We want a robotic lawn mower for ordinary family gardens, up to about 700 m². Customers are fed up with burying a wire round the lawn, so it has to find its own way, also under trees, close to the house and at dusk. It should get round the whole lawn in a day, going back to its station to charge by itself. The station is settled electrically: 25.2 V at 3 A. One charge has to last 1.8 hours. Think of slopes up to 20 degrees, and cutting heights from 25 to 60 mm that the owner can set at the mower or from a phone.

It lives outside all season and people will clean it with a hose, so make it IP66. One person must be able to pick it up with one hand and put it on a garage shelf: under 17 kg, and no more than 700 mm long, 500 wide and 320 high. It has to pass the robotic mower safety standard, IEC 60335-2-107. Whatever else you do, the blades must stand still within 2 seconds of someone pressing stop or lifting the machine. Owners should be able to change blades and battery themselves.

We plan on 60,000 a year. It has to sell for under 1,000 euros, which leaves about 350 euros for parts and assembly. I'd rather lose a feature than that number. How you make it and who supplies what is up to you.

## Design

**What 20 degrees and 350 euros allow**

I start with the hill, because it sets the drive. At the 17 kg limit the slope pulls back with 17 × 9.81 × sin 20° = 57 N. On wheels of 110 mm radius that is 6.3 N m, or 3.1 N m each if two wheels drive. Four driven wheels would grip better, but they need two more motors, gearboxes, housings and motor bridges, and the cost target has no room for them. So I drive the two rear wheels, steer by their difference in speed, and let two free casters carry the nose.

The battery and main board go behind or over the rear axle, to load the driven wheels. I estimate two thirds of the weight there. Climbing 20° then needs a grip coefficient of tan 20° / 0.67 = 0.54, which lugs can find on dry turf.

The wheels are 220 mm over the lugs. Each 52 mm gear motor lies on the axle line, inboard of its wheel, so its underside is 84 mm up and the belly can be at 75 mm. A 180 mm wheel would bring the belly down by 20 mm. The two motors end 68 mm apart, so they fit in line across the machine.

**Getting round 700 m²**

Six small razor blades hang loose on a plastic disc and sweep 220 mm. A rigid bar blade would need more power and hit a stone or a foot with all its mass. A loose blade weighs about 3 g, and at 2,500 rpm it pulls on its screw with only 0.003 × 0.092 × 262² = 19 N. At 0.5 m/s the mower covers 0.5 × 0.22 × 3,600 = 396 m² an hour. With a fifth lost to overlap and turning, 700 m² takes 2.2 hours, so two runs with a charge of at least 6 Ah / 3 A = 2 hours between them.

The disc sits 162 mm ahead of the axle, between drives and casters. The casters swivel about stems at 380 mm, and their sweep stays about 30 mm clear of the guard.

For finding the way, satellite positioning alone is cheap but fails under trees and beside walls. I use a solid-state LiDAR and a 140° camera in the head, with a lamp for dusk, and keep a satellite antenna as an aid. All three modules stand on one stamped aluminium plate, pierced in one stroke so that they stay in line.

**Moving the cutter without letting water in**

Setting the height from a phone means a powered lift. The blade motor stands in a moulded cup, carried by two parallel links 76 mm long, 40 mm apart in height. Guide rods would also keep the disc level, but they need long bearings, which can jam when nylon swells in the damp. The links swing the cup 4.2 mm forward at mid-stroke, so the lift nut holds it by a pin in a slot.

An M8 screw with 1.25 mm lead moves it 50 mm and locks itself. With a friction of 0.12 at thread and foot, lifting 100 N takes 100 × 3.6 × (0.20 + 0.12) = 115 N mm, or 0.12 N m against the motor's 0.15. But the nut's pin sits 20 mm off the screw's axis, which presses the 20 mm nut sideways with 100 N at each end. That adds at least 2 × 100 × 0.12 × 4 = 96 N mm, so the full 100 N is missed: it takes a gear motor of more than 0.21 N m, for a nut long enough to spare it would not fit under the bridge. If the guard lands on the ground, the screw's shoulder meets a bronze plate after 0.2 mm, so the thrust bypasses the motor's gears. A six-position dial on top gives the setting at the mower.

For IP66 I seal one room instead of a dozen boxes: a tub in glass-filled PP and an ASA lid, with a 4 mm EPDM sponge squeezed by 1.3 mm. The shell, skirt and bumper outside it are only skins and need no seals. Lid and tub grow differently: 50 × 10⁻⁶ × 546 mm × 30 K = 0.8 mm, half at each end. The lid's twelve 3.5 mm screws therefore pass 5.2 mm holes. A rubber bellows closes the gap round the moving cup, and lip seals close the shafts. With no air flow inside, the vision processor sits on a die-cast heat sink that shows its fins through the belly.

**Wheels, casters and the hand that lifts it**

Each wheel overhangs its outer bearing by 24.5 mm, and the bearings are 20 mm apart. A threefold shock on the 48 N wheel load puts 144 × 44.5 / 20 = 320 N on the outer 6902, which can stand over 2 kN. Both bearings sit in one bore of a zinc die casting, machined in one set-up. The axle drives a steel hub by a square, and glass-filled nylon is moulded over that hub, then TPU over the nylon.

Each caster hangs on one bent 8 mm stainless rod, cheaper than a fork. Its stem can drop 6 mm, which takes a magnet in a closed dome away from the Hall switch above it. That is how the mower knows that its nose is off the ground.

The mower weighs 144 N and a snatch can treble that, so I reckon the rear handle with 430 N. Pulled near its back edge, it pivots on its front edge and loads each rear screw with about 330 N. Behind its tapered tip each 4.2 mm screw has 6.6 mm of full thread in the ASA, so the shear is 330 / (π × 4.2 × 6.6) = 3.8 MPa, against some 20 that ASA stands.

**Stopping**

The stop button works two Hall switches through the closed lid. Either one, or both casters dropping, opens the motors' supply without the controller, which then brakes the disc by shorting its windings. Disc and blades have about 0.001 kg m² of inertia. With a braking torque near the motor's peak of 0.4 N m they would stop in 262 × 0.001 / 0.4 = 0.7 s. Shorted windings brake less as the disc slows, so the true time has to be measured. With the controller down the disc only coasts, so the brake needs a circuit of its own. The guard moves with the cutter and its side edges stay 13 mm below the blades.

**Making and joining 60,000**

At this volume mould and die costs spread thin, so nearly every large piece is an injection moulding, brackets are stamped, and flat seals are die-cut. That asks for draft, even walls of about 3 mm, and screws that form their own thread. The tub's bosses are blind, so these screws don't pierce it; the deck's and the turret's screws do pass through the lid, and carry bonded seals. Motors, gearboxes, sensors, battery pack, bearings and shaft seals are bought.

The tub is the base. Plugs go in first, then the drives from the sides, heat sink and boards, cutter with links and lift, and from below the bellows with its clamp ring, and the guard. The lid is built aside with turret, sensors, handle and deck. Leads between lid and tub lie in loops, so the lid lifts 110 mm before they are unplugged. The blade motor's cable has a loop for the lift's travel. Shell, skirt, bumper and charging socket follow, then casters, disc and wheels.

Blades come off with one screw each, and the pack comes out through a hatch with six. The boards are harder to reach: bumper, skirt and shell must come off before the lid can. I accept that for a clean top with no visible screws.

**Check against the brief**

- Size: met, 635 × 445 × 287.5 mm over wheels and turret, against 700 × 500 × 320.
- Mass: 14.7 kg of the 17 by my estimate; met on paper, to be weighed.
- Slope: torque met. At 14.7 kg, with a tenth of the weight as rolling drag, each wheel needs 3.5 N m against 4 rated. Grip on wet grass is to be tested, and it is worst nose down, when weight moves onto the casters.
- Cutting height: met, 20 to 70 mm for 25 to 60. The cutter does not float, so at 20 mm the guard runs 7 mm off the ground and will scrape on bumps. At 25 mm it has 12; if that scrapes too, the cutter must float.
- Run time: 21.6 V × 6 Ah / 60 W = 2.16 hours, and 6 / 3 = 2 hours at the average of 3 A that the electrics are laid out for; met on paper, to be tested. That takes cells of 3 Ah. Cells of 2.55 Ah fit the same case and cost less, but their 5.1 / 3 = 1.7 hours would miss 1.8. All this is for new cells: a tenth of fade leaves 1.8 hours at 3 A, so the pack's life has to be worked out.
- 700 m² in a day: met on paper, in four to five hours with one charge between.
- Charging: 25.2 V and 3 A suit the six-in-series pack; met. Docking by its two infrared eyes is to be tested.
- Navigation under trees and at dusk: to be tested.
- Setting the height: met at the mower, in six steps; by phone, to be tested with the app.
- IP66: to be tested, with the jet on the bellows and the lid seal first.
- A season outdoors: not shown; the closed tub's heat in full sun has to be worked out.
- One-hand carrying: the handle's screws hold; its moulding, the lid and the seal under that pull of 430 N are to be tested. Lifted by the tail, the mower first notices by its tilt sensor, because the casters are still on the ground. That sensor must let 20° pass, so the rear wheels, 359 mm behind the casters', can be 359 × sin 20° = 123 mm up with the blades turning, and far higher if it was facing uphill. They need a lift sensor too, which opens the motors' supply when they hang free; how it feels their load has to be worked out, and it adds cost.
- Stop within 2 s and IEC 60335-2-107: missed for a lift by the tail, as above, and with the controller down; the rest to be tested.
- Blades and battery changed by the owner: met.
- 350 euros: not costed. Quotes must settle it before tooling, and if they run over, a feature goes. Two drives instead of four, bent caster rods and moulded structure all serve it.

Not yet in the model that follows:

- Sensing a raised tail: no release without it.
- Braking the disc without the controller: likewise.
- The stronger gear motor for the lift.

design.py (build123d, millimetres) builds the pieces and their assembly, and ends with product, the parts list, where each made piece names the folder of its shop programs. Its other words: bodies: what moves as one, the first standing still; joins: how the copies of a body hold; joints: a tree, each at 0 in the pose drawn; holds_by: the pair that keeps a setting, or hand, or load; lifted: off the floor for this move; stops: copies that meet at the end of a range; loops: pins that close a linkage; couples: gears, screws, belts and cables; rolls: how it runs on the floor; springs: their two ends; cables: drawn only; order: each copy with the way it comes from, and how far; show: about six seconds of the product at work; along: threaded on before the wire is fixed; slings: cloth or cord fast to two bodies; yearly: how many are made in a year; spec: the ratings, loads, sizes and flows of such a product; drives: what moves each axis; tools: tool points with their payload; unit: two parts of one bought reducer or screw. Part 1 of 4:

FILE: design.py
"""Robotic lawn mower with LiDAR: two driven wheels, two casters and a six-blade disc on a powered lift.
x is forward, y to the robot's left, z up; the origin lies on the floor under the middle of the rear axle."""

import math
from collections import namedtuple
from functools import cache
from itertools import accumulate

from build123d import *


# Mouldings: wall, rib, usual draft, and the fine draft of ribs and core pins
WALL, RIB, DRAFT, FINE = 3, 2, 1, 0.6
Tapping = namedtuple("Tapping", "d pilot clear boss")  # a thread-forming screw, its holes and its boss
ST42, ST35, ST29 = Tapping(4.2, 3.3, 4.6, 9), Tapping(3.5, 2.75, 3.9, 7.6), Tapping(2.9, 2.3, 3.2, 6.4)
WASHER_M4, LARGE_WASHER = (4.3, 9, 0.8), (4.3, 12, 1)  # ISO 7089 and ISO 7093, as bore, outside and thickness

# Axes
AXLE_Z, WHEEL_R, WHEEL_Y = 110, 110, 196
DISC_X, CUT_HIGH, CUT_LOW = 162, 70, 20
CASTER_X, CASTER_Y, TRAIL, CASTER_R = 380, 105, 21, 40
TURRET = (248, -62)

# Shell: at each station from nose to tail, the foot (x, y), shoulder (x, y, z), bonnet line (x, y, z) and rim (x, y, z),
# then how full the flank is, and the height of the step in the bonnet line
SHELL = [
    ((474.5, 0), (461, 0, 166), (437, 0, 189), (384, 0, 225), 1.5, 2.6),
    ((473, 50), (459, 48, 166.5), (435, 45, 189.5), (384, 40, 225), 1.5, 2.6),
    ((467.5, 100), (452, 96, 168.5), (427, 88, 191), (381, 80, 226), 1.5, 2.6),
    ((450, 138), (433, 133, 172), (410, 124, 195), (370, 111, 228), 1.5, 2.6),
    ((420, 168), (403, 163, 178), (382, 151, 200), (349, 130, 232), 1.5, 2.4),
    ((378, 190.5), (363, 184, 186.5), (346, 166, 206.5), (320, 139, 236), 1.5, 1.5),
    ((320, 195), (312, 188, 197.5), (303, 170, 215), (290, 140, 240), 1.5, 0.2),
    ((255, 196), (255, 188, 209), (250, 170, 224), (245, 140, 247), 1.5, 0),
    ((200, 197.5), (200, 188, 221.5), (198, 170, 234), (195, 140, 252), 1.3, 0),
    ((155, 204), (150, 188, 235), (150, 170, 244), (148, 140, 257), 1.2, 0),
    ((115, 212), (105, 188, 249.5), (105, 170, 254), (105, 140, 259), 1.8, 0),
    ((62, 214), (55, 188, 267.5), (55, 170, 267), (55, 140, 257), 3.4, 0),
    ((0, 214), (-4, 188, 277), (-4, 170, 277), (0, 140, 250), 4.4, 0),
    ((-60, 214), (-58, 188, 268), (-56, 170, 268), (-38, 136, 241), 3.8, 0),
    ((-108, 212), (-104, 188, 240.5), (-98, 165, 245.5), (-68, 120, 231), 2.2, 0),
    ((-129, 204.5), (-127, 188, 211), (-124, 148, 221), (-88, 98, 222), 1.5, 0),
    ((-146, 190), (-141, 187, 183), (-139, 122, 202), (-100, 72, 216), 1.5, 0),
    ((-153.5, 110), (-150, 108, 182), (-147, 66, 192), (-106, 38, 213), 1.5, 0),
    ((-156.5, 0), (-153, 0, 181), (-150, 0, 189), (-108, 0, 212), 1.5, 0)]
TAIL_CORNER, FLANK_LEVELS = 16, (0, 0.3, 0.6, 0.8)  # the station of the crease between flank and tail; shares of the flank's height
# Skirt and bumper, at the same stations: how far the waist stands outside the foot, its height, and the tuck of the chin below it
WAIST = [(4, 99, 7), (4, 99, 7), (4, 99, 7), (4, 97, 7), (3.6, 80, 5), (1.7, 65, 1), *[(1.4, 64, 0.5)] * 6,
         (0.6, 80, 0.5), (0.2, 110, 0.5), (0.1, 128, 0.8), (0.1, 132, 3), (0.1, 133, 5), (0.1, 134, 12), (0.1, 134, 13.5)]
LEDGE, LEDGE_FALL = [*[3] * 5, 0.5, *[0.2] * 13], 3  # the step from the waist into the chin, at each station, and its height
SPLIT_Z, SPLIT_FALL, SEAM_Z, HEM_Z, SEAM_GAP = 165, 0.086, 146, 69, 0.4  # skirt line over the axle, its fall to the nose, rear seam, lower edge
ARCH = [(-117, -10), (126, -10), (120, 231, 120), (-121.5, 231, 120)]  # wheel arch, in x and z
ARCH_Y, ARCH_LIP = 215, [(0, 0), (11, 7), (14, 21)]  # the lip's edge, and its profile as run and fall
SHELL_GATE = (42, 47, 2)  # a pad on each lip, from and to along x, and its height
WELL_X, WELL_Y, WELL_R = (-115, 390.5), 148, (66, 88)  # the shell's opening round the lid
SOCKET_Y, SOCKET_Z, SOCKET_R, SOCKET_BACK = 78, (109, 148), 12, 446
EYE_Y, EYE_D = 8, 9  # the two docking windows
CONTACT_Y, CONTACT_LENGTH, CONTACT_W, CONTACT_T, CONTACT_BEND, CONTACT_TAIL = 37, 25, 8, 0.5, 1, 11
POCKET_Y, POCKET_X = 30.5, 457  # each contact's oval pocket: its inner end and its mouth
SKIRT_RIBS = range(175, 371, 21)
PANEL = [(-178, 60), (178, 60), (142, 133, 40), (-142, 133, 40)]  # rear panel, in y and z
PANEL_SCREWS, PANEL_SCREW_Z, PANEL_TAB_X = (-125, -45, 45, 125), 100, -136

# Chassis tub
TUB_X, TUB_Y, TUB_R = (-122, 424), 148, (62, 25)
SUMP_Z, FLOOR_Z, RIM_Z, FLANGE = 75, 104, 156, 10
EAR_Z = RIM_Z + WALL
GROOVE, GROOVE_Z, SEAL_H, SEAL_SQUEEZE = (-1, 4.4), 164, 4, 1.3  # the sponge seal's groove beside the wall
SEAL_WIDTH = (GROOVE[0] + 0.7, GROOVE[1] - 0.7)  # its edges
LID_HOLE, LID_BOSS, LID_EAR = 5.2, 8.4, 13  # wide holes let the lid grow against the tub
SUMP_X, SUMP_Y = (-119.5, 44), 114.5
NOTCH_X, NOTCH_Y, SLEEVE_Y, SLEEVE_D, SLEEVE_BORE = 45, 116, 146, 66, 59
DRIVE_BOLTS = [(x, z) for x in (-34, 34) for z in (-22, 22)]
BAY_X, BAY_Y, BAY_Z = (-97, -31), 80, 122  # battery bay
PIT_R, PIT_Z, RING_BOLT_R, RING_BOLTS, RING_Z = 78, 123, 70, 8, 110  # well over the cutter, and the underside of its clamp ring
MESA_D, MESA_Z, MOUNT_BOLT_R, HALL_Z, HALL_PITCH = 35, 144, 26, 149, 23  # closed dome over each caster
MOUNT_RIM, FLOOR_PANEL, FLOOR_SOCKETS = (70.5, 75), (276, 384, 69, 146), [(-90, 130, 9), (-108, 118.5, 4)]  # on the floor's underside; sockets as x, y and bore
SINK_X, SINK_Y, SINK_R, COLLAR_Z, SINK_Z = (286, 347), (-88, 48), 12, 117, 118.2
SINK_FINS, SINK_PITCH, LUG_TOP = 11, 11.4, 117
# Screws in plan; the first six lists hold the left side's
LID_SCREWS = [(-92, 159.5), (64, 159.5), (205, 159.5), (318, 159.5), (435.5, 80), (-133.5, 70)]
HATCH_SCREWS = [(-19.5, 98), (-104, 98), (-12, 0), (-109, 0)]
COVER_SCREWS = [(368, 45), (435, 62)]
SKIRT_SCREWS = [(131, 174), (255, 178)]
BUMPER_SCREWS = [(-124, 172), (-137, 0)]
BOARD_SCREWS = [(-92, 72), (-36, 72), (-92, 0), (-36, 0)]
TOWER, TOWER_Z, NOSE_SCREW, TAIL_SCREW = (156, 174), 212, (378, 168), (-137.5, 105)  # these hold the shell
SINK_SCREWS = [(277.5, -70), (277.5, 30), (355.5, -50), (355.5, 28)]
SOCKET_SCREW, NOSE_HOLE, BAY_PLUG, VENT = (24, 127), (0, 138), (-64, 68), (345, 135)
PLUG_HOLE, NOSE_BUSH, NOSE_OUTLET = 12.2, 10, (13.5, 13)  # for an M12 bush; the nose's bush, and where its plug's leads leave, as forward and down
PLUG_NOSE, PLUG_TOP, SEAL_WASHER, SCREW_RING = (8, 7.6), 8, 1, (9.6, 1.15)  # the battery's plug; the seals round screws
MAIN_BOARD, MAIN_BOARD_Z, MAIN_BOARD_SIZE = (-64, 0), 141, (96, 190)
CABLE_Y, CABLE_CLIPS = 125, (100, 165, 230)  # the leads' way along the floor
BRAIN, BRAIN_Z, BRAIN_SIZE, BRAIN_HOLES = (316.5, -20), 128.2, (66, 120), (28, 55)  # computing board
BATTERY = (62, 156, 44)  # twelve 18650 cells, six in series
FOAM, GASKET, BATTERY_PAD, SINK_GASKET, HOOD_GASKET, THERMAL_PAD = 4.5, 1.5, (22, 100), (-0.6, 3.6), 4, (20, 20, 3)
PCB, CHIP = 1.6, (17, 2)
# Where each lead is plugged in, about its board's middle
MAIN_PLUGS = {"battery": (-37, 47), "charge": (41, -85), "left drive": (41, 22), "right drive": (41, -18), "blade": (41, -49), "lift": (41, 56), "home": (39, 88),
              "keys": (20, 88), "computer": (-16, -88), "left caster": (-36, 88), "right caster": (-36, -88)}
BRAIN_PLUGS = {"main": (-24, -22), "lidar": (-4, 50), "camera": (0, -32), "lamp": (-2, -52), "dock": (24, -26), "satellite": (-27, 30), "radio": (-27, 12)}
KEY_PLUGS = {"main": (-37, -30), "display": (-16, 0), "ring": (-8, -33), "selector": (20, -33)}
RING_PADS, RING_BOARD, LIFT_SENSOR_PLUG = (-47, 0), (39, 66), (0, 11)

# Lid, head and deck
LID_Z, LID_TOP, LID_RIM, LID_SPRUE, SPRUE_D = 164.4, 260, 265.8, (140, 0), 4.6
LID_FRONT, LID_BACK, CHIN_Z, SHELF_Z = 345, -25, 205, 225  # ends of the upper part, and the shelves before and behind it
HEAD_NOSE, HEAD_LEAN, VISOR_X, VISOR_Z = 388.5, 0.14, 389, 257
HOOD_BACK, HOOD_WALL = 346, 2.6
HOOD_SCREW, HOOD_BOSS, HOOD_TAB = (118, 213.5), 360, (336, 130)  # from the front, behind the shell, as y and z, and its boss's end; from above, under the deck, as x and y
LENSES = [(8, 6), (34, 10), (59, 6)]  # the LiDAR's, as y and radius
LENS_Z, CAMERA, LAMP, LAMP_SIZE = 242, (-36, 247), (-76, 249.5), (10, 7)
MODULE_FACE, LENS_GASKET, COLLAR_X, LENS_PLAY, CAMERA_R = 369, 3, 371, 0.6, 6  # the hood's collars press a gasket on the modules' faces
COLLAR_WALL, LENS_LEAD, LENS_GRIP = 2.4, 0.3, 0.96  # the gasket's holes are this share of the barrels that they grip
LIDAR_W, CAMERA_W, LAMP_W = 72, 24, 18
SENSOR_Z, SENSOR_SCREWS = 224, [(313, -92), (333, -92), (313, 82), (333, 82)]
MODULE_SCREWS = [(328, 10), (328, 58), (364, 10), (364, 58), (355, -42), (355, -30), (355, -76), (364, -76)]
HANDLE_SCREWS = [(-42, 100), (-68, 45)]
DISPLAY_SCREW = (224.5, 83)  # holds the deck down on the keypad, between stop button and display
DECK_SCREWS = [(10, 90), (10, -90), (115, 105), (115, -105), (160, 60), (200, 127), (205, 38), (259, 118.5), (293, 83), (298, 60), (305, 110), (259, 47.5), DISPLAY_SCREW]
# Deck: at each station its edge (x, y, height), ridge (x, y, z) and flat panel (x, y)
DECK = [((389.5, 0, 270.5), (379, 0, 271.5), (352, 0)), ((389, 50, 270.3), (378, 48, 271.4), (351, 45)), ((385.5, 98, 269.5), (374, 92, 271), (346, 82)),
        ((366, 130, 268.5), (357, 121, 270.5), (333, 108)), ((325, 145.5, 268), (320, 133.5, 270.3), (305, 121)), ((250, 146, 268), (250, 134, 270.3), (245, 123)),
        ((140, 146, 268), (140, 134, 270.3), (140, 123)), ((40, 146, 268), (55, 134, 270.5), (65, 123)), ((-15, 146, 268), (10, 132, 271.5), (28, 120)),
        ((-55, 141.5, 268.5), (-18, 121, 274), (4, 108)), ((-88, 118, 270.5), (-34, 96, 277), (-10, 86)), ((-105, 68, 273.5), (-41, 52, 280), (-16, 48)),
        ((-107, 0, 275.5), (-42, 0, 281), (-17, 0))]
DECK_Z, DECK_PANEL, DECK_WALL = 266, 269.5, 2.8
DECK_UNDER = DECK_PANEL - DECK_WALL
TURRET_R, TURRET_Z, TURRET_PLATE, TOP_Z = 102.5, (215, 274), 262.5, 287.5
TURRET_ANGLES, TURRET_BOLT_R, LED_ANGLES, LED_PEG_R, LED_GROMMET = (35, 145, 215, 325), 85, (90, 210, 330), 48, (-24, 0)
TROUGH, POTTING_Z, TURRET_SLOTS = (38.2, 68), 266.2, (40, 60, 140, 220, 320)  # the ring board lies potted in a trough
LIGHT_R, LIGHT_Z = (55, 59.3), (268, 280)
DIAL_R, DIAL_Z, DIAL_BAR, DIAL_TURN = 54.2, (269, 279), (16, 70, 286), 150
DIAL_FLANGE, DIAL_PLAY, SELECTOR_SHAFT = (56, 270.6), 0.5, 20  # the flange under the light ring, as radius and top
SELECTOR_PEG, WINDOW_T, BRACKET_T, SPRING_D, SPRING_WIRE, SPRING_LENGTH = 10.5, 1.5, 2, 10.6, 0.8, 16.8
STOP, STOP_SIZE, STOP_TOP, STOP_TRAVEL, STOP_PINS = (196, 83), (44, 70), 279, 4, 17
STOP_TIP, STOP_MAGNET, KEYPAD_SQUEEZE = 258.5, (4, 2), 1
KEYPAD_WALL, KEYPAD_MARGIN, DISPLAY_PLAY = 2.6, 11, 0.1  # the mat's wall, its reach beyond the keys' middles, and the room round the display
STOP_STEM, STOP_GUIDE, KEY_HOLE, KEY_WEB = 10.3, (234, 266.3), (14, 15.6), 0.6  # the button's stem and its guided length; the free web round each key
DISPLAY, DISPLAY_SIZE, KEY_X, KEYS = (245, 83), (28, 54), 276, (56, 74, 92, 110)
KEY_BOARD, KEY_BOARD_Z, KEY_BOARD_SIZE, KEY_BOARD_HOLES = (240, 83), 249, (108, 84), [(-25, 37), (48, 37)]
ANTENNAS = [(60, 60), (60, -60)]

# Drive: lengths run outward from the sleeve's end face
GEAR_D, GEAR_LENGTH, MOTOR_LENGTH, GEAR_BOLT_R, RATIO = 52, 50, 62, 21.5, 60
AXLE_D, TRACK_D, AXLE_SQUARE, AXLE_STUB, STUB_D, STUB_FLAT, COLLAR_D = 15, 14.9, (9.94, 13), 15, 9.96, 4, 17.5  # the square across its flats and its corners
DRIVE_FLANGE, NOSE_D, NOSE_END = 5, 35.5, 38.5
BEARING_Z, BEARING_D, BEARING_W, END_PLAY, SEAL_SEAT = (2, 22), 28, 7, 0.1, (29.5, 24, 7)  # two 6902; the seal's place, outside and width
SEAT_PLAY = 0.01  # the seats are H7
HUB_SEAT, AXLE_NECK, HUB_END, AXLE_END, AXLE_THREAD, AXLE_RELIEF = 40, 59.5, 60, 72, (8, 1.25), (6.2, 2)  # thread as size and pitch, its relief as size and width
WHEEL_HUB_D, HUB_GROOVE, HUB_SQUARE, HUB_DRILL = 22, (19, 3), 10.04, 10.2
# Wheel: lengths run outward from its middle
TREAD_HALF, ROOT_R, RIM_R, COVER_R = 22.5, 100, (95, 97.5), 94.7
LUGS, LUG_LENGTH, LUG_BASE, LUG_TIP = 36, 31, 10.5, 4.5
WEB, HOOKS, HOOK_WIDTH, CATCH_Z = (7, 10), 5, 14, 9
STAR, STAR_DEPTH, STAR_SLOPE = [(85.5, 195, 12), (85.5, 174, 12), (53.5, 168, 5)], 5, 8.6  # one of five points, as radius, angle and rounding
COVER_Z, CAP_Z, CAP_R = 23.5, 26.5, 28

# Casters
ROD_D, ROD_BEND, ROD_OVER, ROD_LEG, ROD_END, ROD_TOP = 8, 12, 83, 39, 24.5, 140.5
MOUNT_R, MOUNT_Z, CASTER_DROP = 34, (96, 124), 6
THRUST_WASHER = (8, 15, 1.5)  # bore, outside and thickness
STEM_CAP_Z, STEM_CAP_TOP, STEM_CAP_FLATS = MOUNT_Z[1] + 1 + CASTER_DROP, MESA_Z - THRUST_WASHER[2], 12
ROD_THREAD = 11  # runs on past the cap's foot
CASTER_HUB, CASTER_WIDTH, CASTER_GROOVES, CASTER_PIN_R = 19, 40, 28, 26

# Cutter, in its highest place
DISC_R, DISC_Z, DISC_T, DISH_R, DISH_TOP, HUB_BOLT_R = 100, 71.2, 2.8, 40, 78.5, 16
BLADES, BLADE_R, BLADE_TIP, BLADE_HEEL, BLADE_WIDTH, BLADE_T, BLADE_BEVEL, BLADE_HOLE = 6, 87, 23, 13, 19, 0.6, 20, 5.8
SCREW_RELIEF = (3.1, 1)  # under the blade screw's shoulder, as size and width
INSERT_HOLE, INSERT_HEAD, INSERT_LENGTH = 5.6, (7.1, 0.9), 7.2  # a headed M4 heat-set insert
GUARD_Z, GUARD_TOP, GUARD_Y, GUARD_FRONT, GUARD_BLEND = 57, 93, 131, 285, 13
GUARD_RIBS, FINGERS = (138, 155, 163, 177, 189, 221), (83, 109)
HUB_R, HUB_TOP, HUB_PILOT, HUB_RIM, HUB_RECESS = 21, 85.5, (8, 3), (19, 1.7), 12.5  # pilot and rim as radius and height
SPINDLE_D, SPINDLE_END, SPINDLE_TIP, SPINDLE_TAP = 12, 10, 79, 13  # its end steps down for the hub, and is tapped M4
SLEEVE = (4.3, 6, 5)  # round each of the motor's screws, as bore, outside and length
CUP_R, CUP_TOP, MOTOR_D, MOTOR_H, MOTOR_BOLT_R = 41, 233, 58, 56, 24
BELLOWS_R, BELLOWS_WALL, FOLDS, BELLOWS_TOP = (46.5, 57), 1.3, 4, 121.5
BEAD_R, BEAD_SQUEEZE, LIP_R, LIP_GAP = (39.3, 60.9), (0.5, 0.6), 36, 1.5  # its sealing beads, lower and upper, and its lower lip

# Lift: two parallel links, and a lead screw whose nut carries the cup by a pin in a slot
LIFT = CUT_HIGH - CUT_LOW
PIVOT_X, PIVOT_Z, LINK, PIN_D, LINK_Y, LUG_Y = 36, (160, 200), 76, 6, 35, 20
PIN_GRIP = 2 * LINK_Y + 0.3
LINK_ANGLE = math.degrees(math.asin(LIFT / 2 / LINK))
LUG_X = PIVOT_X + LINK * math.cos(math.radians(LINK_ANGLE))
SWAY = LINK - (LUG_X - PIVOT_X)
STAND_Z, STAND_T, STAND_SCREWS = 119, 2, [(54, 20), (72, 20)]
SCREW_X, NUT_PIN_X, NUT_Z, NUT_H, LEAD = 253, 233, 187, 20, 1.25
SLOT_END = 4  # the slot runs on so far past the pin's axis at both ends of its sway, for damp nylon grows
NUT_FLOOR = NUT_Z - NUT_H / 2 - LIFT
BRIDGE_Z, BRIDGE_FOOT, BRIDGE_T, BRIDGE_Y, BRIDGE_SCREW, BRIDGE_HALF = 201.5, 128, 1.5, 27, 39, 15
HOME_Y, HOME_PITCH, LIFT_BOLTS = 17, 13, 17
THRUST_PLATE, THRUST_T, THRUST_SLOT, SCREW_SHOULDER = (25, 12), 1.5, 4.4, 3.2  # the lead screw's shoulder lies so far under its motor


# ---------------------------------------------------------------- features that the pieces share

def lean(depth, degrees=DRAFT):
    return abs(depth) * math.tan(math.radians(degrees))


def polar(radius, degrees, centre=(0, 0)):
    return centre[0] + radius * math.cos(math.radians(degrees)), centre[1] + radius * math.sin(math.radians(degrees))


def both(places):
    """The places, and their mirror images on the robot's other side."""
    return [*places, *[(p[0], -p[1], *p[2:]) for p in places if p[1]]]


def rect(x0, x1, y0, y1, front=0, rear=None):
    """Corners (x, y, radius) of a rectangle, rounded by front at x1 and by rear at x0."""
    rear = front if rear is None else rear
    return [(x0, y0, rear), (x1, y0, front), (x1, y1, front), (x0, y1, rear)]


def hexagon(flats, turn=0):
    return [polar(flats / math.sqrt(3), angle + turn) for angle in range(0, 360, 60)]


def mirrored(half):
    """Corners of an outline from those of its left half, nose first."""
    return [*half, *[(p[0], -p[1], *p[2:]) for p in half[::-1] if p[1]]]


def sides(corners, z=0, grow=0):
    """The lines and arcs through corners (x, y, radius) at height z, moved outward by grow."""
    points, ends, edges = [Vector(c[0], c[1], z) for c in corners], [], []
    hand = math.copysign(1, sum(p.cross(q).Z for p, q in zip(points, points[1:] + points[:1])))
    for k, (point, corner) in enumerate(zip(points, corners)):
        come, go = (point - points[k - 1]).normalized(), (points[(k + 1) % len(points)] - point).normalized()
        point = point + Vector(come.Y + go.Y, -come.X - go.X) * (hand * grow / (1 + come.dot(go)))
        turn = math.atan2(come.cross(go).Z, come.dot(go))
        radius = max(corner[2] + grow * math.copysign(1, turn * hand), 0.3) if corner[2:] and corner[2] else 0
        leg, crest = radius * math.tan(abs(turn) / 2), radius * math.tan(abs(turn) / 4) / 2 / math.cos(turn / 2)
        ends.append((point - come * leg, point + (go - come) * crest, point + go * leg, radius))
    for here, there in zip(ends, ends[1:] + ends[:1]):
        edges += ([Edge.make_three_point_arc(*here[:3])] if here[3] else []) + [Edge.make_line(here[2], there[0])]
    return edges


def sheet(corners, z=0, grow=0):
    return Face(Wire(sides(corners, z, grow)))


def band(a, b):
    """The face between two sides: a plane, a cone, or else a ruled face."""
    if a.geom_type == GeomType.LINE and (a % 0).cross(b % 0).length < 1e-9:
        return Face(Wire.make_polygon([a @ 0, a @ 1, b @ 1, b @ 0]))
    if a.geom_type == GeomType.CIRCLE and (a.arc_center - b.arc_center).cross(Vector(0, 0, 1)).length < 1e-7:
        return Face.revolve(Edge.make_line(a @ 0, b @ 0), math.degrees(a.length / a.radius), Axis(a.arc_center, a.normal()))
    return Face.make_surface_from_curves(a, b)


def stack(*levels):
    """A solid through outlines, each given as (corners, z) or (corners, z, grow)."""
    rims = [sides(*level) for level in levels]
    walls = [band(a, b) for lower, upper in zip(rims, rims[1:]) for a, b in zip(lower, upper)]
    return Solid(Shell([Face(Wire(rims[0])), *walls, Face(Wire(rims[-1]))]))


def pad(corners, z0, z1, draft=DRAFT, grow=0):
    """An outline raised from z0 to z1, narrowing on its way by the draft."""
    if not draft:
        return Solid.extrude(sheet(corners, z0, grow), (0, 0, z1 - z0))
    return stack((corners, z0, grow), (corners, z1, grow - lean(z1 - z0, draft)))


def turned(profile):
    """A profile of (radius, z) or (radius, z, corner radius), turned about z."""
    return Solid.revolve(Plane.XZ * sheet(profile), 360, Axis.Z)


def post(d, z0, z1, draft=DRAFT):
    """A round post, d across at z0, narrowing toward z1."""
    return turned([(0, z0), (d / 2, z0), (d / 2 - lean(z1 - z0, draft), z1), (0, z1)])


def rib(start, end, z0, z1, t=RIB):
    """A rib from start to end, t thick at its root z0."""
    a, b = Vector(*start), Vector(*end)
    side = Vector(a.Y - b.Y, b.X - a.X).normalized() * (t / 2)
    return pad([(p.X, p.Y) for p in (a - side, b - side, b + side, a + side)], z0, z1, FINE)


def across(corners, y0, y1, draft=0, grow=0):
    """An outline in x and z, drawn along y from y0 to y1."""
    return Plane.XZ * pad(corners, -y0, -y1, draft, grow)


def along(corners, x0, x1, draft=0, grow=0):
    """An outline in y and z, drawn along x from x0 to x1."""
    return Plane.YZ * pad(corners, x0, x1, draft, grow)


def block(x0, x1, y0, y1, z0, z1):
    return pad(rect(x0, x1, y0, y1), z0, z1, 0)


def on_x(y, z):
    """Lays a feature's z along +x, through (y, z)."""
    return Location(Plane.YZ) * Pos(y, z)


def on_y(x, z):
    """Lays a feature's z along +y, through (x, z)."""
    return Pos(x, 0, z) * Rot(-90, 0, 0)


def pair(solid):
    return [solid, solid.mirror(Plane.XZ)]


class Pad(BasePartObject):
    def __init__(self, corners, z0, z1, draft=DRAFT, grow=0, mode=Mode.ADD):
        super().__init__(pad(corners, z0, z1, draft, grow), mode=mode)


class Post(BasePartObject):
    def __init__(self, d, z0, z1, draft=DRAFT, mode=Mode.ADD):
        super().__init__(post(d, z0, z1, draft), mode=mode)


class Bore(BasePartObject):
    def __init__(self, d, z0, z1, draft=0):
        super().__init__(post(d, z0, z1, draft), mode=Mode.SUBTRACT)


class Ring(BasePartObject):
    def __init__(self, inner, outer, z0, z1, draft=0, mode=Mode.ADD):
        slim = lean(z1 - z0, draft)
        super().__init__(turned([(inner / 2, z0), (outer / 2, z0), (outer / 2 - slim, z1), (inner / 2 + slim, z1)]), mode=mode)


class Turned(BasePartObject):
    def __init__(self, profile, mode=Mode.ADD):
        super().__init__(turned(profile), mode=mode)


def frame(corners, inner, outer, z0, z1):
    """A wall that follows an outline, from inner to outer beside it, thinning from its root z0 to z1."""
    return pad(corners, z0, z1, grow=outer) - pad(corners, z0, z1, -DRAFT, inner)


# ---------------------------------------------------------------- sculpted skins
# A ring is the left half of a line round the body, as points from nose to tail; rings with the same stations span a skin.

def ring_lines(rings, corner=None, creased=()):
    """Each ring as two splines, front and tail, that meet at the station corner, with a crease there in the rings listed as creased."""
    whole = [[Vector(p.X, -p.Y, p.Z) for p in ring[:0:-1]] + list(ring) for ring in rings]
    run = [0, *accumulate(sum((ring[k + 1] - ring[k]).length for ring in whole) / len(whole) for k in range(len(whole[0]) - 1))]
    nose, lines = len(rings[0]) - 1, []
    corner = corner or nose - 2
    a, b = nose - corner, nose + corner
    for k, ring in enumerate(whole):
        rate = lambda i, j: (ring[j] - ring[i]) / (run[j] - run[i])
        come, go = (rate(b - 1, b), rate(b, b + 1)) if k in creased else [(rate(b - 1, b) + rate(b, b + 1)) / 2] * 2
        back = lambda v: Vector(-v.X, v.Y, -v.Z)
        front = Edge.make_spline(ring[a:b + 1], [back(come), come], parameters=run[a:b + 1], scale=False)
        tail = Edge.make_spline(ring[b:] + ring[1:a + 1], [go, back(go)], parameters=run[b:] + [run[-1] + s for s in run[1:a + 1]], scale=False)
        lines.append([front, tail])
    return lines


def skin(rings, corner=None, creased=(), smooth=(), closed=False):
    """The solid that the rings span: flowing through the runs (first, last) in smooth, creased at all other rings.
    Its first and last rings are flat and capped, or joined to each other if it is closed."""
    lines, faces, k = ring_lines(rings, corner, creased), [], 0
    lines += lines[:1] * closed
    while k < len(lines) - 1:
        last = dict(smooth).get(k, k + 1)
        for edges in zip(*lines[k:last + 1]):
            faces += [Face.make_surface_from_curves(*edges)] if last == k + 1 else Shell.make_loft([Wire([e]) for e in edges]).faces()
        k = last
    return Solid(Shell(faces + ([] if closed else [Face(Wire(lines[0])), Face(Wire(lines[-1]))])))


def inset(rings, wall):
    """The rings, moved into the body by the wall's thickness."""
    out = []
    for k, ring in enumerate(rings):
        ends = [Vector(ring[1].X, -ring[1].Y, ring[1].Z), *ring, Vector(ring[-2].X, -ring[-2].Y, ring[-2].Z)]
        moved = []
        for i, point in enumerate(ring):
            ways = [(ends[i + 1] - ends[i]).normalized(), (ends[i + 2] - ends[i + 1]).normalized()]
            rises = [rings[j + 1][i] - rings[j][i] for j in (k - 1, k) if 0 <= j < len(rings) - 1]
            normals = [way.cross(rise).normalized() for way in ways for rise in rises]
            mean = sum(normals, Vector()).normalized()
            moved.append(point - mean * (wall * len(normals) / sum(mean.dot(n) for n in normals)))
        out.append(moved)
    return out


def flat(ring, z):
    return [Vector(p.X, p.Y, z) for p in ring]


def raised(ring, dz):
    return [p + Vector(0, 0, dz) for p in ring]


def shrunk(ring, by):
    """The ring, moved inward in plan by one size, or by one for each station."""
    unit = inset([flat(ring, 0), flat(ring, 1)], 1)[0]
    return [p + Vector(q.X - p.X, q.Y - p.Y) * d for p, q, d in zip(ring, unit, by if isinstance(by, list) else [by] * len(ring))]


# ---------------------------------------------------------------- outer skin

def split_z(x):
    return SPLIT_Z - SPLIT_FALL * x


def feet(dz):
    return [Vector(*s[0], min(split_z(s[0][0]), SEAM_Z + 4 + min(s[0][0], 0) / 30) + dz) for s in SHELL]


@cache
def shell_rings(wall=0):
    """Foot, three flank lines, shoulder, bonnet line and rim, at that depth under the surface."""
    shoulder, bonnet, rim = ([Vector(*s[k]) for s in SHELL] for k in (1, 2, 3))
    flank = []
    for t in FLANK_LEVELS:
        share = [(straight := 0.3 if s[4] < 3 else 0.1) * t + (1 - straight) * t ** s[4] for s in SHELL]
        flank.append([Vector(a.X + (b.X - a.X) * f, a.Y + (b.Y - a.Y) * f, a.Z + (b.Z - a.Z) * t) for a, b, f in zip(feet(-2), shoulder, share)])
    rings = inset([*flank, shoulder, bonnet, rim], wall)
    for ring, t in zip(rings[1:4], FLANK_LEVELS[1:]):  # the crease between flank and tail is straight
        ring[TAIL_CORNER] = rings[0][TAIL_CORNER] * (1 - t) + rings[4][TAIL_CORNER] * t
    if wall:
        return rings
    step = [b + (r - b).normalized() * 2 + Vector(0, 0, s[5]) for b, r, s in zip(bonnet, rim, SHELL)]
    return [*rings[:-1], step, rim]


@cache
def shell_room():
    """All that lies under the middle of the shell's wall."""
    mid = shell_rings(WALL / 2)
    return skin([flat(mid[0], 60), *mid, flat(shrunk(mid[-1], 20), 200)], TAIL_CORNER, range(6), smooth=((1, 5),))


def under_seams(dz=0):
    return across([(600, -5), (600, split_z(600) + dz), (100, split_z(100) + dz), (-100, SEAM_Z + dz), (-300, SEAM_Z + dz), (-300, -5)], -300, 300)


def under_shell(dz=0, reach=290):
    """All that lies below the skirt line, the wheel arches and the rear seam."""
    return under_seams(dz).fuse(*pair(across(ARCH, 190, reach, grow=dz)))


def arch_rooms(grow=0):
    return pair(across(ARCH, 160, 290, grow=grow))


def arch_lips(wall=0):
    """The flared edge round each wheel, or what lies that deep under it."""
    profile = [(-ARCH_LIP[1][0] / 10, -ARCH_LIP[1][1] / 10 + 1.1 * wall), *[(run - 0.8 * wall, fall + 0.6 * wall) for run, fall in ARCH_LIP[1:]]]
    return pair(Plane.XZ * stack(*[(ARCH, ARCH_Y - fall, run) for run, fall in profile]))


def shell_gates(y0, y1):
    *xs, high = SHELL_GATE
    return pair((across(ARCH, y0, y1, grow=high) & block(*xs, 0, 400, AXLE_Z, 300)).solid())


def shell_openings():
    """Room for the lid and for the turret."""
    return [pad(rect(*WELL_X, -WELL_Y, WELL_Y, *WELL_R), 195, 290, -DRAFT), Pos(*TURRET) * post(2 * TURRET_R + 3, 205, 290, -DRAFT)]


def socket_notch(way):
    """The socket's room in the shell (way -1) or in the skirt (way 1); it opens toward the seam."""
    y, z = SOCKET_Y + 0.5, SOCKET_Z[way < 0] - way * 0.5
    return along([(-y, z, SOCKET_R), (y, z, SOCKET_R), (y + 1.2, z + way * 50), (-y - 1.2, z + way * 50)], SOCKET_BACK - 4, 490)


@cache
def make_shell():
    wall = skin(shell_rings() + shell_rings(WALL)[::-1], TAIL_CORNER, [*range(5), *range(10, 15)], smooth=((0, 4), (10, 14)), closed=True)
    with BuildPart() as shell:
        add(wall)
        add([lip - block(-200, 200, -300, 300, -50, SEAM_Z - 1) - shell_room() for lip in arch_lips()])
        add(shell_gates(ARCH_Y - 2, ARCH_Y))
        add(arch_lips(WALL), mode=Mode.SUBTRACT)
        add(under_shell(), mode=Mode.SUBTRACT)
        add([*shell_openings(), socket_notch(-1)], mode=Mode.SUBTRACT)
        for (x, y), mouth in ((TOWER, TOWER_Z), (NOSE_SCREW, EAR_Z), (TAIL_SCREW, EAR_Z)):  # screw bosses
            roof = min(point.Z for point, _ in wall.find_intersection_points(Axis((x, y, mouth), (0, 0, 1))) if point.Z > mouth)
            add(pair((Pos(x, y) * post(ST42.boss - 1.2, mouth, roof + 12, -DRAFT) & shell_room()).solid()))
            with Locations(*both([(x, y)])):
                Bore(ST42.pilot, mouth, roof - 0.5, FINE)
    return shell.part


@cache
def lower_rings(wall=0):
    """Chin, waist and foot of the skirt and the bumper."""
    waist = [Vector(p.X, p.Y, w[1]) for p, w in zip(shrunk(feet(0), [-w[0] for w in WAIST]), WAIST)]
    top = [Vector(p.X, p.Y, q.Z) for p, q in zip(shrunk(feet(0), [w[0] * 12 / (f.Z - w[1]) for w, f in zip(WAIST, feet(0))]), feet(12))]
    return [shrunk(ring, wall) for ring in (flat(shrunk(waist, [w[2] for w in WAIST]), 56), waist, top, flat(top, 175))]


@cache
def lower_body(wall=0):
    return skin(lower_rings(wall), TAIL_CORNER, range(4))


@cache
def skirt_body(wall=0):
    """The same, with the chin set back under a ledge."""
    chin, waist, *upper = lower_rings(wall)
    return skin([chin, raised(shrunk(waist, LEDGE), -LEDGE_FALL), waist, *upper], TAIL_CORNER, range(5))


def skirt_zone(depth=0):
    """Ahead of the axle and under the skirt line, by that depth."""
    low = HEM_Z - 3 * depth
    return across([(60, low), (520, low), (520, split_z(520) - SEAM_GAP - depth), (60, split_z(60) - SEAM_GAP - depth)], -260, 260)


def skirt_towers():
    return both([*SKIRT_SCREWS, NOSE_SCREW])


def skirt_opening():
    """Inside the skirt's top flange; a lobe is left round each tower."""
    x = TOWER[0]
    line = mirrored([(447, 158, 78), (204, 158, 10), (x + 14, 181, 6), (x - 10, 181, 4), (x - 13, 166, 2), (50, 166)])
    return pad(line, 110, 180, -DRAFT).cut(*[Pos(*p) * post(19.5, 110, 190) for p in skirt_towers()])


@cache
def make_skirt():
    with BuildPart() as skirt:
        add(skirt_body() & skirt_zone())
        add([(lip & skirt_zone()) - skirt_body(WALL / 2) for lip in arch_lips()])
        add(skirt_body(WALL) & skirt_zone(WALL), mode=Mode.SUBTRACT)
        add([lip & skirt_zone(WALL) for lip in arch_lips(WALL)], mode=Mode.SUBTRACT)
        add([*arch_rooms(), skirt_opening(), socket_notch(1)], mode=Mode.SUBTRACT)
        ribs = Compound([rib((x, 184), (x, 215), split_z(x) - 2, HEM_Z + 14, 2.4) for x in SKIRT_RIBS if abs(x - SKIRT_SCREWS[1][0]) > 8])
        for piece in (ribs & skirt_body(WALL / 2)).solids():
            add(pair(piece))
        for x, y in skirt_towers():  # level seats for the screws, under the tub's ears
            with Locations((x, y)):
                Post(14.5, split_z(x) - 2, RIM_Z)
                Bore(9.6, split_z(x) - 6, RIM_Z - WALL, DRAFT)
                Bore(ST42.clear, RIM_Z - WALL, RIM_Z)
    return skirt.part


def bumper_zone(depth=0):
    """Behind the axle, between the hem and the rear seam; both rise and fall with the draft, for the bumper leaves its mould along x."""
    x, top, slope = BUMPER_SCREWS[0][0], SEAM_Z - SEAM_GAP - depth, lean(1, FINE)
    return across([(x - 50, HEM_Z + depth + 50 * slope), (x + 40, HEM_Z + depth - 40 * slope), (x + 40, top + 16 * slope), (x - 50, top - 74 * slope)], -260, 260)


def bumper_seat(x):
    """The top of the bumper's flange at x."""
    return SEAM_Z - SEAM_GAP + (x - BUMPER_SCREWS[0][0] - 24) * lean(1, FINE)


def bumper_front():
    """What is cut from the bumper's two flanges, to clear the tub and the screws' driver."""
    slots = [pad([(x - 2.2, y - 2, 1.8), (x + 20, y - 2.8), (x + 20, y + 2.8), (x - 2.2, y + 2, 1.8)], 130, 160, 0) for x, y in both(BUMPER_SCREWS)]
    return [pad(mirrored([(-60, 196), (-116, 192), (-116, 160), (-130, 148)]), 130, 160, 0), *slots,
            pad(mirrored([(-60, 196), (-130, 190), (-130, 9), (-141, 5)]), 50, 90, 0)]


@cache
def make_rear_bumper():
    with BuildPart() as bumper:
        add(lower_body() & bumper_zone())
        add([(lip & bumper_zone()) - lower_body(WALL / 2) for lip in arch_lips()])
        add(lower_body(WALL) & bumper_zone(WALL), mode=Mode.SUBTRACT)
        add([lip & bumper_zone(WALL) for lip in arch_lips(WALL)], mode=Mode.SUBTRACT)
        add([*arch_rooms(), *bumper_front(), block(-100, 0, -190, 190, 0, 200)], mode=Mode.SUBTRACT)
        add(panel_opening(), mode=Mode.SUBTRACT)
        for y in PANEL_SCREWS:  # tabs behind the opening
            add(along([(y - 12, HEM_Z + 1.5), (y + 12, HEM_Z + 1.5), (y + 6, PANEL_SCREW_Z + 6, 5), (y - 6, PANEL_SCREW_Z + 6, 5)], PANEL_TAB_X, PANEL_TAB_X + WALL))
            with Locations(on_x(y, PANEL_SCREW_Z)):
                Bore(ST35.clear, PANEL_TAB_X, PANEL_TAB_X + WALL)
    return bumper.part


def panel_opening(grow=0):
    return along(PANEL, PANEL_TAB_X, -170, -1.5, grow)


@cache
def make_rear_panel():
    with BuildPart() as panel:
        add(panel_opening(-0.25) & bumper_zone() & lower_body(-0.5))
        add(lower_body(WALL - 0.8), mode=Mode.SUBTRACT)
        for y in PANEL_SCREWS:
            boss = (on_x(y, PANEL_SCREW_Z) * post(ST35.boss - 0.6, PANEL_TAB_X, -160, -DRAFT) & lower_body(0.8)).solid()
            add(boss)
            with Locations(on_x(y, PANEL_SCREW_Z)):
                Bore(ST35.pilot, PANEL_TAB_X, boss.bounding_box().min.X + 2, FINE)
    return panel.part


def socket_mouth(x, grow=0):
    return rect(-SOCKET_Y, SOCKET_Y, *SOCKET_Z, SOCKET_R), x, grow


def nose(depth=0):
    """The nose's curve at the socket: a drum of 520 radius that leans back by 12 degrees."""
    return Pos(473.5 - depth, 0, sum(SOCKET_Z) / 2) * Rot(0, -12, 0) * Pos(-520, 0) * Rot(0, 0, 180) * post(1040, -130, 60, 0)


def funnel(grow=0):
    """The socket's hollow, which leads the dock's tongue to the contacts."""
    z = SOCKET_SCREW[1]
    return Plane.YZ * stack((rect(-68, 68, z - 9, z + 9, 7), SOCKET_BACK + WALL - grow, grow), socket_mouth(463, grow - 4.2), socket_mouth(490, grow - 3.7))


def eye_block(grow=0):
    return along(rect(-17, 17, SOCKET_SCREW[1] - 7.5, SOCKET_SCREW[1] + 7.5, 3.5), SOCKET_BACK + 1 + 2 * grow, 466 + grow, 1.5, grow)


def pocket_end():
    """A curved wall that shuts the inner end of the left contact's pocket."""
    z = SOCKET_SCREW[1]
    line = rect(POCKET_Y, 90, z - 10, z + 10, 0, 9)
    wall = along(line, SOCKET_BACK + 1, POCKET_X, FINE, 1.9) - along(line, SOCKET_BACK + 1, POCKET_X, -FINE)
    return (wall & funnel(WALL / 2) & block(400, 500, 0, POCKET_Y + 9, z - 20, z + 20)).solid()


@cache
def make_charging_socket():
    z = SOCKET_SCREW[1]
    with BuildPart() as socket:
        add(funnel(WALL))
        add(along(socket_mouth(0)[0], 463, 490, DRAFT))
        add(nose(), mode=Mode.INTERSECT)
        add(funnel(), mode=Mode.SUBTRACT)
        add(eye_block())
        add(eye_block(-2), mode=Mode.SUBTRACT)
        add(pair(pocket_end()))
        with Locations(on_x(EYE_Y, z), on_x(-EYE_Y, z)):
            Bore(EYE_D, 463, 467)
        with Locations(on_x(SOCKET_SCREW[0], z), on_x(-SOCKET_SCREW[0], z)):
            Bore(ST35.clear, SOCKET_BACK, SOCKET_BACK + WALL)
        for side in (1, -1):  # a blind boss for each contact's screw, and a slit for its tail
            with Locations(on_x(side * CONTACT_Y, z)):
                Post(ST29.boss, SOCKET_BACK + 1, SOCKET_BACK - 7.2)
                Bore(ST29.pilot, SOCKET_BACK + WALL, SOCKET_BACK - 5.2, FINE)
            y = side * (CONTACT_Y + CONTACT_LENGTH)
            add(along(rect(y - 1.2, y + 1.2, z - 4.4, z + 4.4), SOCKET_BACK, SOCKET_BACK + WALL), mode=Mode.SUBTRACT)
    return socket.part


def make_contact():
    """A strip along x that lies on z = 0, screwed down at the origin; its tail goes back through the socket for the lead's plug."""
    t, r, x = CONTACT_T, CONTACT_BEND, CONTACT_LENGTH + CONTACT_T / 2
    with BuildPart() as contact:
        add(across([(-5, 0), (x - t, 0, r), (x - t, -CONTACT_TAIL), (x, -CONTACT_TAIL), (x, t, r + t), (-5, t)], -CONTACT_W / 2, CONTACT_W / 2))
        Bore(ST29.clear, 0, t)
    return contact.part


# ---------------------------------------------------------------- lid, head and deck

def tub_line():
    return rect(*TUB_X, -TUB_Y, TUB_Y, *TUB_R)


def head_line(z, back=-86, rear=70):
    """The lid's and the hood's outline at height z."""
    half = TUB_Y - lean(z - LID_Z, 1.3)
    return rect(back, HEAD_NOSE - HEAD_LEAN * (z - CHIN_Z), -half, half, TUB_R[0], rear)


def lid_body(wall=0):
    """The lid's outside, or what lies that deep under it."""
    up = wall * 0.4
    levels = [(tub_line(), LID_Z - 3 * wall, lean(3 * wall) - wall), (tub_line(), 176 - up, -0.25 - wall), (head_line(CHIN_Z - 1, -113, 85), CHIN_Z - 1 - up, -wall),
              (head_line(SHELF_Z + 1), SHELF_Z + 1 - up, -wall), (head_line(LID_RIM), LID_TOP - wall if wall else LID_RIM, -wall)]
    rise = lean(60, FINE) * bool(wall)
    front = across([(LID_FRONT - wall + rise / 2, CHIN_Z - wall), (500, CHIN_Z - wall), (500, 270), (LID_FRONT - wall - rise / 2, 270)], -200, 200)
    back = across([(LID_BACK + wall - 0.4, SHELF_Z - wall), (-200, SHELF_Z - wall), (-200, 270), (LID_BACK + wall + 0.4, 270)], -200, 200)
    return stack(*levels).cut(front, back)


def lid_window():
    """The sensors' way through the front wall."""
    return along(rect(-102, 92, 214, 255.6, 4), LID_FRONT + 1, LID_FRONT - 5)


def hood_screws():
    return [on_x(side * HOOD_SCREW[0], HOOD_SCREW[1]) for side in (1, -1)]


def lid_gussets():
    """Two webs from each screw's boss to the wall."""
    webs = []
    for x, y in both(LID_SCREWS):
        foot = sheet(tub_line(), 0, -1.5).outer_wire().closest_points(Vertex(x, y, 0))[0]
        reach, turn = (foot - Vector(x, y)).length, math.degrees(math.atan2(foot.Y - y, foot.X - x))
        profile = across([(0, LID_Z + 1), (reach, LID_Z + 1), (reach, 175), (0, EAR_Z + 13)], -5, 5)
        webs += [Pos(x, y) * Rot(0, 0, turn) * (rib((1, side), (reach, side), LID_Z + 1, 176, 1.8) & profile).solid() for side in (2.4, -2.4)]
    return webs


def on_turret(radius, angles):
    return [polar(radius, angle, TURRET) for angle in angles]


def key_board_screws():
    return [(KEY_BOARD[0] + x, KEY_BOARD[1] + y) for x, y in both(KEY_BOARD_HOLES)]


def around(centre, size, radius=0):
    return rect(centre[0] - size[0] / 2, centre[0] + size[0] / 2, centre[1] - size[1] / 2, centre[1] + size[1] / 2, radius)


def stop_pins():
    return [(STOP[0], STOP[1] + side * STOP_PINS) for side in (1, -1)]


def key_hole(y):
    return around((KEY_X, y), KEY_HOLE, 5)


def flex_slot():
    return around((DISPLAY[0] - 9, DISPLAY[1]), (4, 16), 1.5)

@cache
def make_lid():
    under = LID_TOP - WALL
    with BuildPart() as lid:
        add(lid_body())
        Pad(tub_line(), LID_Z, LID_Z + WALL, grow=FLANGE)
        add(frame(tub_line(), GROOVE[0] + 1.2, GROOVE[1] - 1.2, LID_Z, EAR_Z + SEAL_H - SEAL_SQUEEZE))  # the tongue that presses the seal
        add(lid_body(WALL), mode=Mode.SUBTRACT)
        add(pad(head_line(LID_RIM), LID_TOP, 270, -DRAFT, -HOOD_WALL), mode=Mode.SUBTRACT)  # leaves a rim under the deck's edges
        with Locations(TURRET):
            Bore(2 * TURRET_R + 1, LID_TOP, 270, -DRAFT)
            Bore(10.3, under, LID_TOP)
            with Locations((SELECTOR_PEG, 0)):
                Bore(3.1, under, under + 2)
        with Locations(*both(LID_SCREWS)):
            Post(LID_EAR, LID_Z, LID_Z + WALL)
            Post(LID_BOSS, LID_Z, EAR_Z)
            Post(LID_BOSS, LID_Z + 1, EAR_Z + 14)
        add(lid_gussets())
        with Locations(*both(LID_SCREWS)):
            Bore(ST35.pilot, EAR_Z, EAR_Z + 11, FINE)
        add(lid_window(), mode=Mode.SUBTRACT)
        with Locations(*hood_screws()):  # blind bosses for the hood
            Post(ST35.boss, LID_FRONT - 1, HOOD_BOSS, FINE)
            Bore(ST35.pilot, HOOD_BOSS, LID_FRONT + 3, FINE)
        with Locations(LID_SPRUE):  # the sprue's stub
            Post(SPRUE_D, LID_TOP, DECK_UNDER - 0.4)
        # bosses and holes for what the top carries
        for places, size, mouth in ((SENSOR_SCREWS, ST42, SENSOR_Z), (key_board_screws(), ST29, KEY_BOARD_Z + PCB)):
            with Locations(*places):
                Post(size.boss, under, mouth, FINE)
                Bore(size.pilot, mouth, under + 0.5, FINE)
        for places, size, mouth, depth in ((both(HANDLE_SCREWS), ST42, SHELF_Z, 12), (both([HOOD_TAB]), ST35, LID_TOP, 11.5)):
            with Locations(*places):
                Post(size.boss, mouth - WALL, mouth - depth - 2)
                Bore(size.pilot, mouth, mouth - depth, FINE)
        for places, d in ((DECK_SCREWS, ST29.clear), (on_turret(TURRET_BOLT_R, TURRET_ANGLES), ST35.clear), ([(TURRET[0] + LED_GROMMET[0], TURRET[1])], 12)):
            with Locations(*places):
                Bore(d, under, LID_TOP)
        for line in (flex_slot(), *[key_hole(y) for y in KEYS]):
            Pad(line, under, LID_TOP, 0, mode=Mode.SUBTRACT)
        drain = pad(around(STOP, (6, 2 * STOP_SIZE[1])), LID_TOP, 270, -DRAFT)
        boss_room = pad(around(DISPLAY_SCREW, (12, ST29.boss + 2)), LID_TOP, 270, -DRAFT)
        add(frame(around(STOP, STOP_SIZE, 8), 2.3, 4.1, LID_TOP, DECK_UNDER - 0.4) - drain - boss_room)  # keeps the stop button from turning
        with Locations(STOP):  # a closed sleeve guides its stem; the mouth stands high under the button's cap, so no rain gets in
            Post(STOP_STEM + 4.4, LID_TOP, STOP_GUIDE[1], FINE)
            Post(STOP_STEM + 4.2, under, STOP_GUIDE[0] - STOP_TRAVEL - 3, FINE)
            Bore(STOP_STEM + 0.1, STOP_GUIDE[1], STOP_GUIDE[0] - STOP_TRAVEL - 1, FINE)
            Bore(STOP_STEM + 1.3, STOP_GUIDE[1], STOP_GUIDE[1] - 0.8, 45)
        add(frame(keypad_line(), 0.1, 1.6, LID_TOP, LID_TOP + 2) - boss_room)
        with Locations(*stop_pins()):  # a seat for each spring, and a closed well that lets the magnet down to its Hall switch; its rim stands above the rain on the lid
            Ring(11.2, 14, LID_TOP, STOP_GUIDE[1], FINE)
            Post(12, under, STOP_TIP - STOP_TRAVEL - 1.3)
            Bore(8.6, LID_TOP, STOP_TIP - STOP_TRAVEL, DRAFT)
        add([rib((x, -145.3), (x, 145.3), under + 1, under - 12) for x in (-4, 28, 92, 128)])
        add([r for x in (-4, 28, 92, 128, 165, 235, 295) for r in pair(rib((x, 136), (x, 145.6), under + 1, 185, 2.6))])
        add([rib((LID_BACK + 2, y), (128, y), under + 1, under - 12) for y in (-118, -30, 30, 118)])
    return lid.part


def hood_zone(wall=0):
    """Ahead of the lid's front wall, above its shelf; the hood leaves its mould along x."""
    back, low, high = HOOD_BACK - 3 * wall, CHIN_Z + 0.3 + wall, LID_TOP - 0.3 - wall if wall else LID_RIM
    return across([(back, low), (420, low + lean(74)), (420, high - lean(74)), (back, high)], -200, 200)


def hood_body(wall=0):
    visor = [(x + (VISOR_X - HEAD_NOSE + HEAD_LEAN * (LID_RIM - CHIN_Z)) * (x > 0), y, r) for x, y, r in head_line(LID_RIM, 200, 0)]
    slope = wall * 0.4
    return stack((head_line(CHIN_Z - 1, 200, 0), CHIN_Z - 1, -wall), (head_line(VISOR_Z, 200, 0), VISOR_Z + slope, -wall), (visor, LID_RIM - 1 + slope, -wall), (visor, 270, -wall))


def hood_face(z):
    return HEAD_NOSE - HEAD_LEAN * (z - CHIN_Z)


def camera_funnel(grow=0):
    y, z = CAMERA
    return Plane.YZ * stack((rect(y - 12, y + 12, z - 8, z + 7.2, 1.5), hood_face(z) - 8 - grow, grow), (rect(y - 36, y + 36, z - 19, z + 8.6, 1.5), hood_face(z) + 5, grow))


def lens_places():
    """Each round lens, as y, z and its barrel's radius."""
    return [*[(y, LENS_Z, r) for y, r in LENSES], (*CAMERA, CAMERA_R)]


def lens_bores():
    """The holes for the barrels and the lamp's guide, each with its lead-in."""
    steps = [(COLLAR_X - 0.1, LENS_PLAY + LENS_LEAD), (COLLAR_X + 0.9, LENS_PLAY), (386, LENS_PLAY - lean(386 - COLLAR_X, FINE))]
    round_ = [on_x(y, z) * turned([(0, steps[0][0]), *[(r + play, x) for x, play in steps], (0, steps[-1][0])]) for y, z, r in lens_places()]
    return [*round_, Plane.YZ * stack(*[(around(LAMP, LAMP_SIZE, 1), x, play) for x, play in steps])]


def lens_collars():
    """They reach back from the hood's wall to the gasket on the modules' faces."""
    round_ = [on_x(y, z) * post(2 * (r + LENS_PLAY + COLLAR_WALL), COLLAR_X, 390, -FINE) for y, z, r in lens_places()]
    lamp = around((LAMP[0], LAMP[1] - 0.4), (LAMP_SIZE[0], LAMP_SIZE[1] - 0.8), 1)  # thinner on top, to leave room for steel under the roof
    return [collar & hood_body(1.6) for collar in (*round_, along(lamp, COLLAR_X, 390, -FINE, LENS_PLAY + COLLAR_WALL))]


def hood_wells():
    """Sunk seats for the two screws that draw the hood onto its gaskets."""
    return [place * post(8.2, HOOD_BOSS + WALL, 395, -FINE) for place in hood_screws()]


def hood_tab():
    """The left one of two tabs that lie on the lid."""
    (x, y), top = HOOD_TAB, LID_TOP + HOOD_WALL
    side = across([(x - 6, LID_TOP), (HOOD_BACK, LID_TOP), (HOOD_BACK, LID_TOP - 1.5), (370, LID_TOP - 1.5), (370, top + 0.4), (HOOD_BACK, top), (x - 6, top)], 0, 200)
    return (side & pad([(x - 5, y - 4.8, 4.5), (370, y - 5.5), (370, y + 5.5), (x - 5, y + 4.8, 4.5)], 250, 270, 0) & hood_body(1)).solid()


@cache
def make_sensor_hood():
    with BuildPart() as hood:
        add(hood_body() & hood_zone())
        add(hood_body(HOOD_WALL) & hood_zone(HOOD_WALL), mode=Mode.SUBTRACT)
        add(hood_body(HOOD_WALL) & across([(330, LID_TOP - 0.5), (420, LID_TOP + 0.5), (420, 275), (330, 275)], -200, 200), mode=Mode.SUBTRACT)
        add(camera_funnel(HOOD_WALL + 0.2) & hood_body(1))
        y, z = HOOD_SCREW
        seat = along([(y - 6.2, CHIN_Z + 2.2), (y + 6.2, CHIN_Z + 2.2), (y + 6.2, z + 6.2, 6), (y - 6.2, z + 6.2, 6)], HOOD_BOSS, 395, -FINE) & hood_body(1)
        add([*pair(seat.solid()), *pair(hood_tab()), *lens_collars()])
        field = along(rect(-1, 69, 228, 255, 2), 392, 375) - Pos(-0.8, 0, 0) * hood_body()  # round the LiDAR's lenses
        add([camera_funnel(), field, *lens_bores(), *hood_wells()], mode=Mode.SUBTRACT)
        with Locations(*hood_screws()):
            Bore(ST35.clear, HOOD_BOSS, HOOD_BOSS + WALL)
        with Locations(*both([HOOD_TAB])):
            Bore(ST35.clear + 0.3, LID_TOP, LID_TOP + HOOD_WALL)
        for y in range(-75, 76, 5):  # grille under the visor
            add(along(around((y, VISOR_Z + 4.5), (2, 2.2)), hood_face(VISOR_Z) + 3.6, 395), mode=Mode.SUBTRACT)
    return hood.part


def hood_gasket_line():
    return [(-142.4, CHIN_Z + 0.4, 1), (142.4, CHIN_Z + 0.4, 1), (138.6, LID_TOP - 0.2, 1), (-138.6, LID_TOP - 0.2, 1)]


def make_hood_gasket():
    with BuildPart() as gasket:
        Pad(hood_gasket_line(), 0, GASKET, 0)
        Pad(hood_gasket_line(), 0, GASKET, 0, -HOOD_GASKET, mode=Mode.SUBTRACT)
    return gasket.part


def lens_gasket_line():
    return rect(LAMP[0] - LAMP_W / 2, LENSES[1][0] + LIDAR_W / 2, SENSOR_Z + 4, SENSOR_Z + 32, 2)


def lamp_window():
    return around(LAMP, [size * LENS_GRIP for size in LAMP_SIZE], 1)


def make_lens_gasket():
    """Hangs on the barrels, and seals each module against its collar in the hood."""
    with BuildPart() as gasket:
        Pad(lens_gasket_line(), 0, LENS_GASKET, 0)
        Pad(lamp_window(), 0, LENS_GASKET, 0, mode=Mode.SUBTRACT)
        for y, z, r in lens_places():
            with Locations((y, z)):
                Bore(2 * r * LENS_GRIP, 0, LENS_GASKET)
    return gasket.part


def handle_body(wall=0):
    return stack((rect(-86, 60, -144.6, 144.6, 0, 70), SHELF_Z + wall, -wall * 0.7), (rect(-105.5, 60, -145.6, 145.6, 0, 80), LID_RIM + wall, -wall * 0.9))


def handle_front():
    return across([(LID_BACK - 0.5, SHELF_Z - 5), (100, SHELF_Z - 5), (100, 275), (LID_BACK - 1.2, 275)], -200, 200)


@cache
def make_handle():
    with BuildPart() as handle:
        add(handle_body())
        add([handle_body(WALL), handle_front()], mode=Mode.SUBTRACT)
        add([rib((-58, y), (-120, y), SHELF_Z + 1, 255, 2.4) & handle_body(1) for y in (-70, -20, 20, 70)])
        with Locations(*both(HANDLE_SCREWS)):
            Bore(ST42.clear, SHELF_Z, SHELF_Z + WALL)
    return handle.part


@cache
def deck_rings():
    """From the middle of the underside out to the edge, and back over the top."""
    edge, ridge, panel = [Vector(*s[0]) for s in DECK], [Vector(*s[1]) for s in DECK], [Vector(*s[2], DECK_PANEL) for s in DECK]
    foot, top = flat(edge, DECK_Z), shrunk(edge, [(p.Z - DECK_Z) * 0.06 for p in edge])
    inside = [Vector(p.X, p.Y, max(p.Z - DECK_WALL + 0.3, DECK_Z + 0.3)) for p in shrunk(top, 3.6)]
    return [flat(panel, DECK_UNDER), raised(ridge, -DECK_WALL), inside, shrunk(foot, DECK_WALL), foot, top, ridge, panel]


def window_line():
    return around(DISPLAY, (DISPLAY_SIZE[0] + 7, DISPLAY_SIZE[1] + 14), 3)


def key_line(y):
    return around((KEY_X, y), (8, 12), 3)


def deck_turret_room():
    return Pos(*TURRET) * post(2 * TURRET_R + 1.4, DECK_Z - 2, 280, -DRAFT)


@cache
def make_top_deck():
    with BuildPart() as deck:
        add(skin(deck_rings()))
        add(deck_turret_room(), mode=Mode.SUBTRACT)
        Pad(around(STOP, STOP_SIZE, 8), DECK_Z, 272, 0, 0.4, mode=Mode.SUBTRACT)
        Pad(window_line(), DECK_PANEL - WINDOW_T, 272, 0, 0.2, mode=Mode.SUBTRACT)
        Pad(around(DISPLAY, DISPLAY_SIZE, 1), DECK_Z, 272, 0, -2, mode=Mode.SUBTRACT)
        for y in KEYS:
            Pad(key_line(y), DECK_Z, 272, 0, 0.4, mode=Mode.SUBTRACT)
        with Locations(*DECK_SCREWS):
            Post(ST29.boss, DECK_UNDER + 1.2, LID_TOP)
            Bore(ST29.pilot, LID_TOP, LID_TOP + 7.6, FINE)
        with Locations(*[Pos(360 + 5 * row, y + 3 * (row % 2)) * Rot(0, 0, 180) for row in range(3) for y in range(-72, 70, 6)]):  # dimples over the visor
            Bore(2.6, 269.3, 273, -8)
    return deck.part


def make_display_window():
    with BuildPart() as window:
        Pad(window_line(), 0, WINDOW_T, 0)
    return window.part
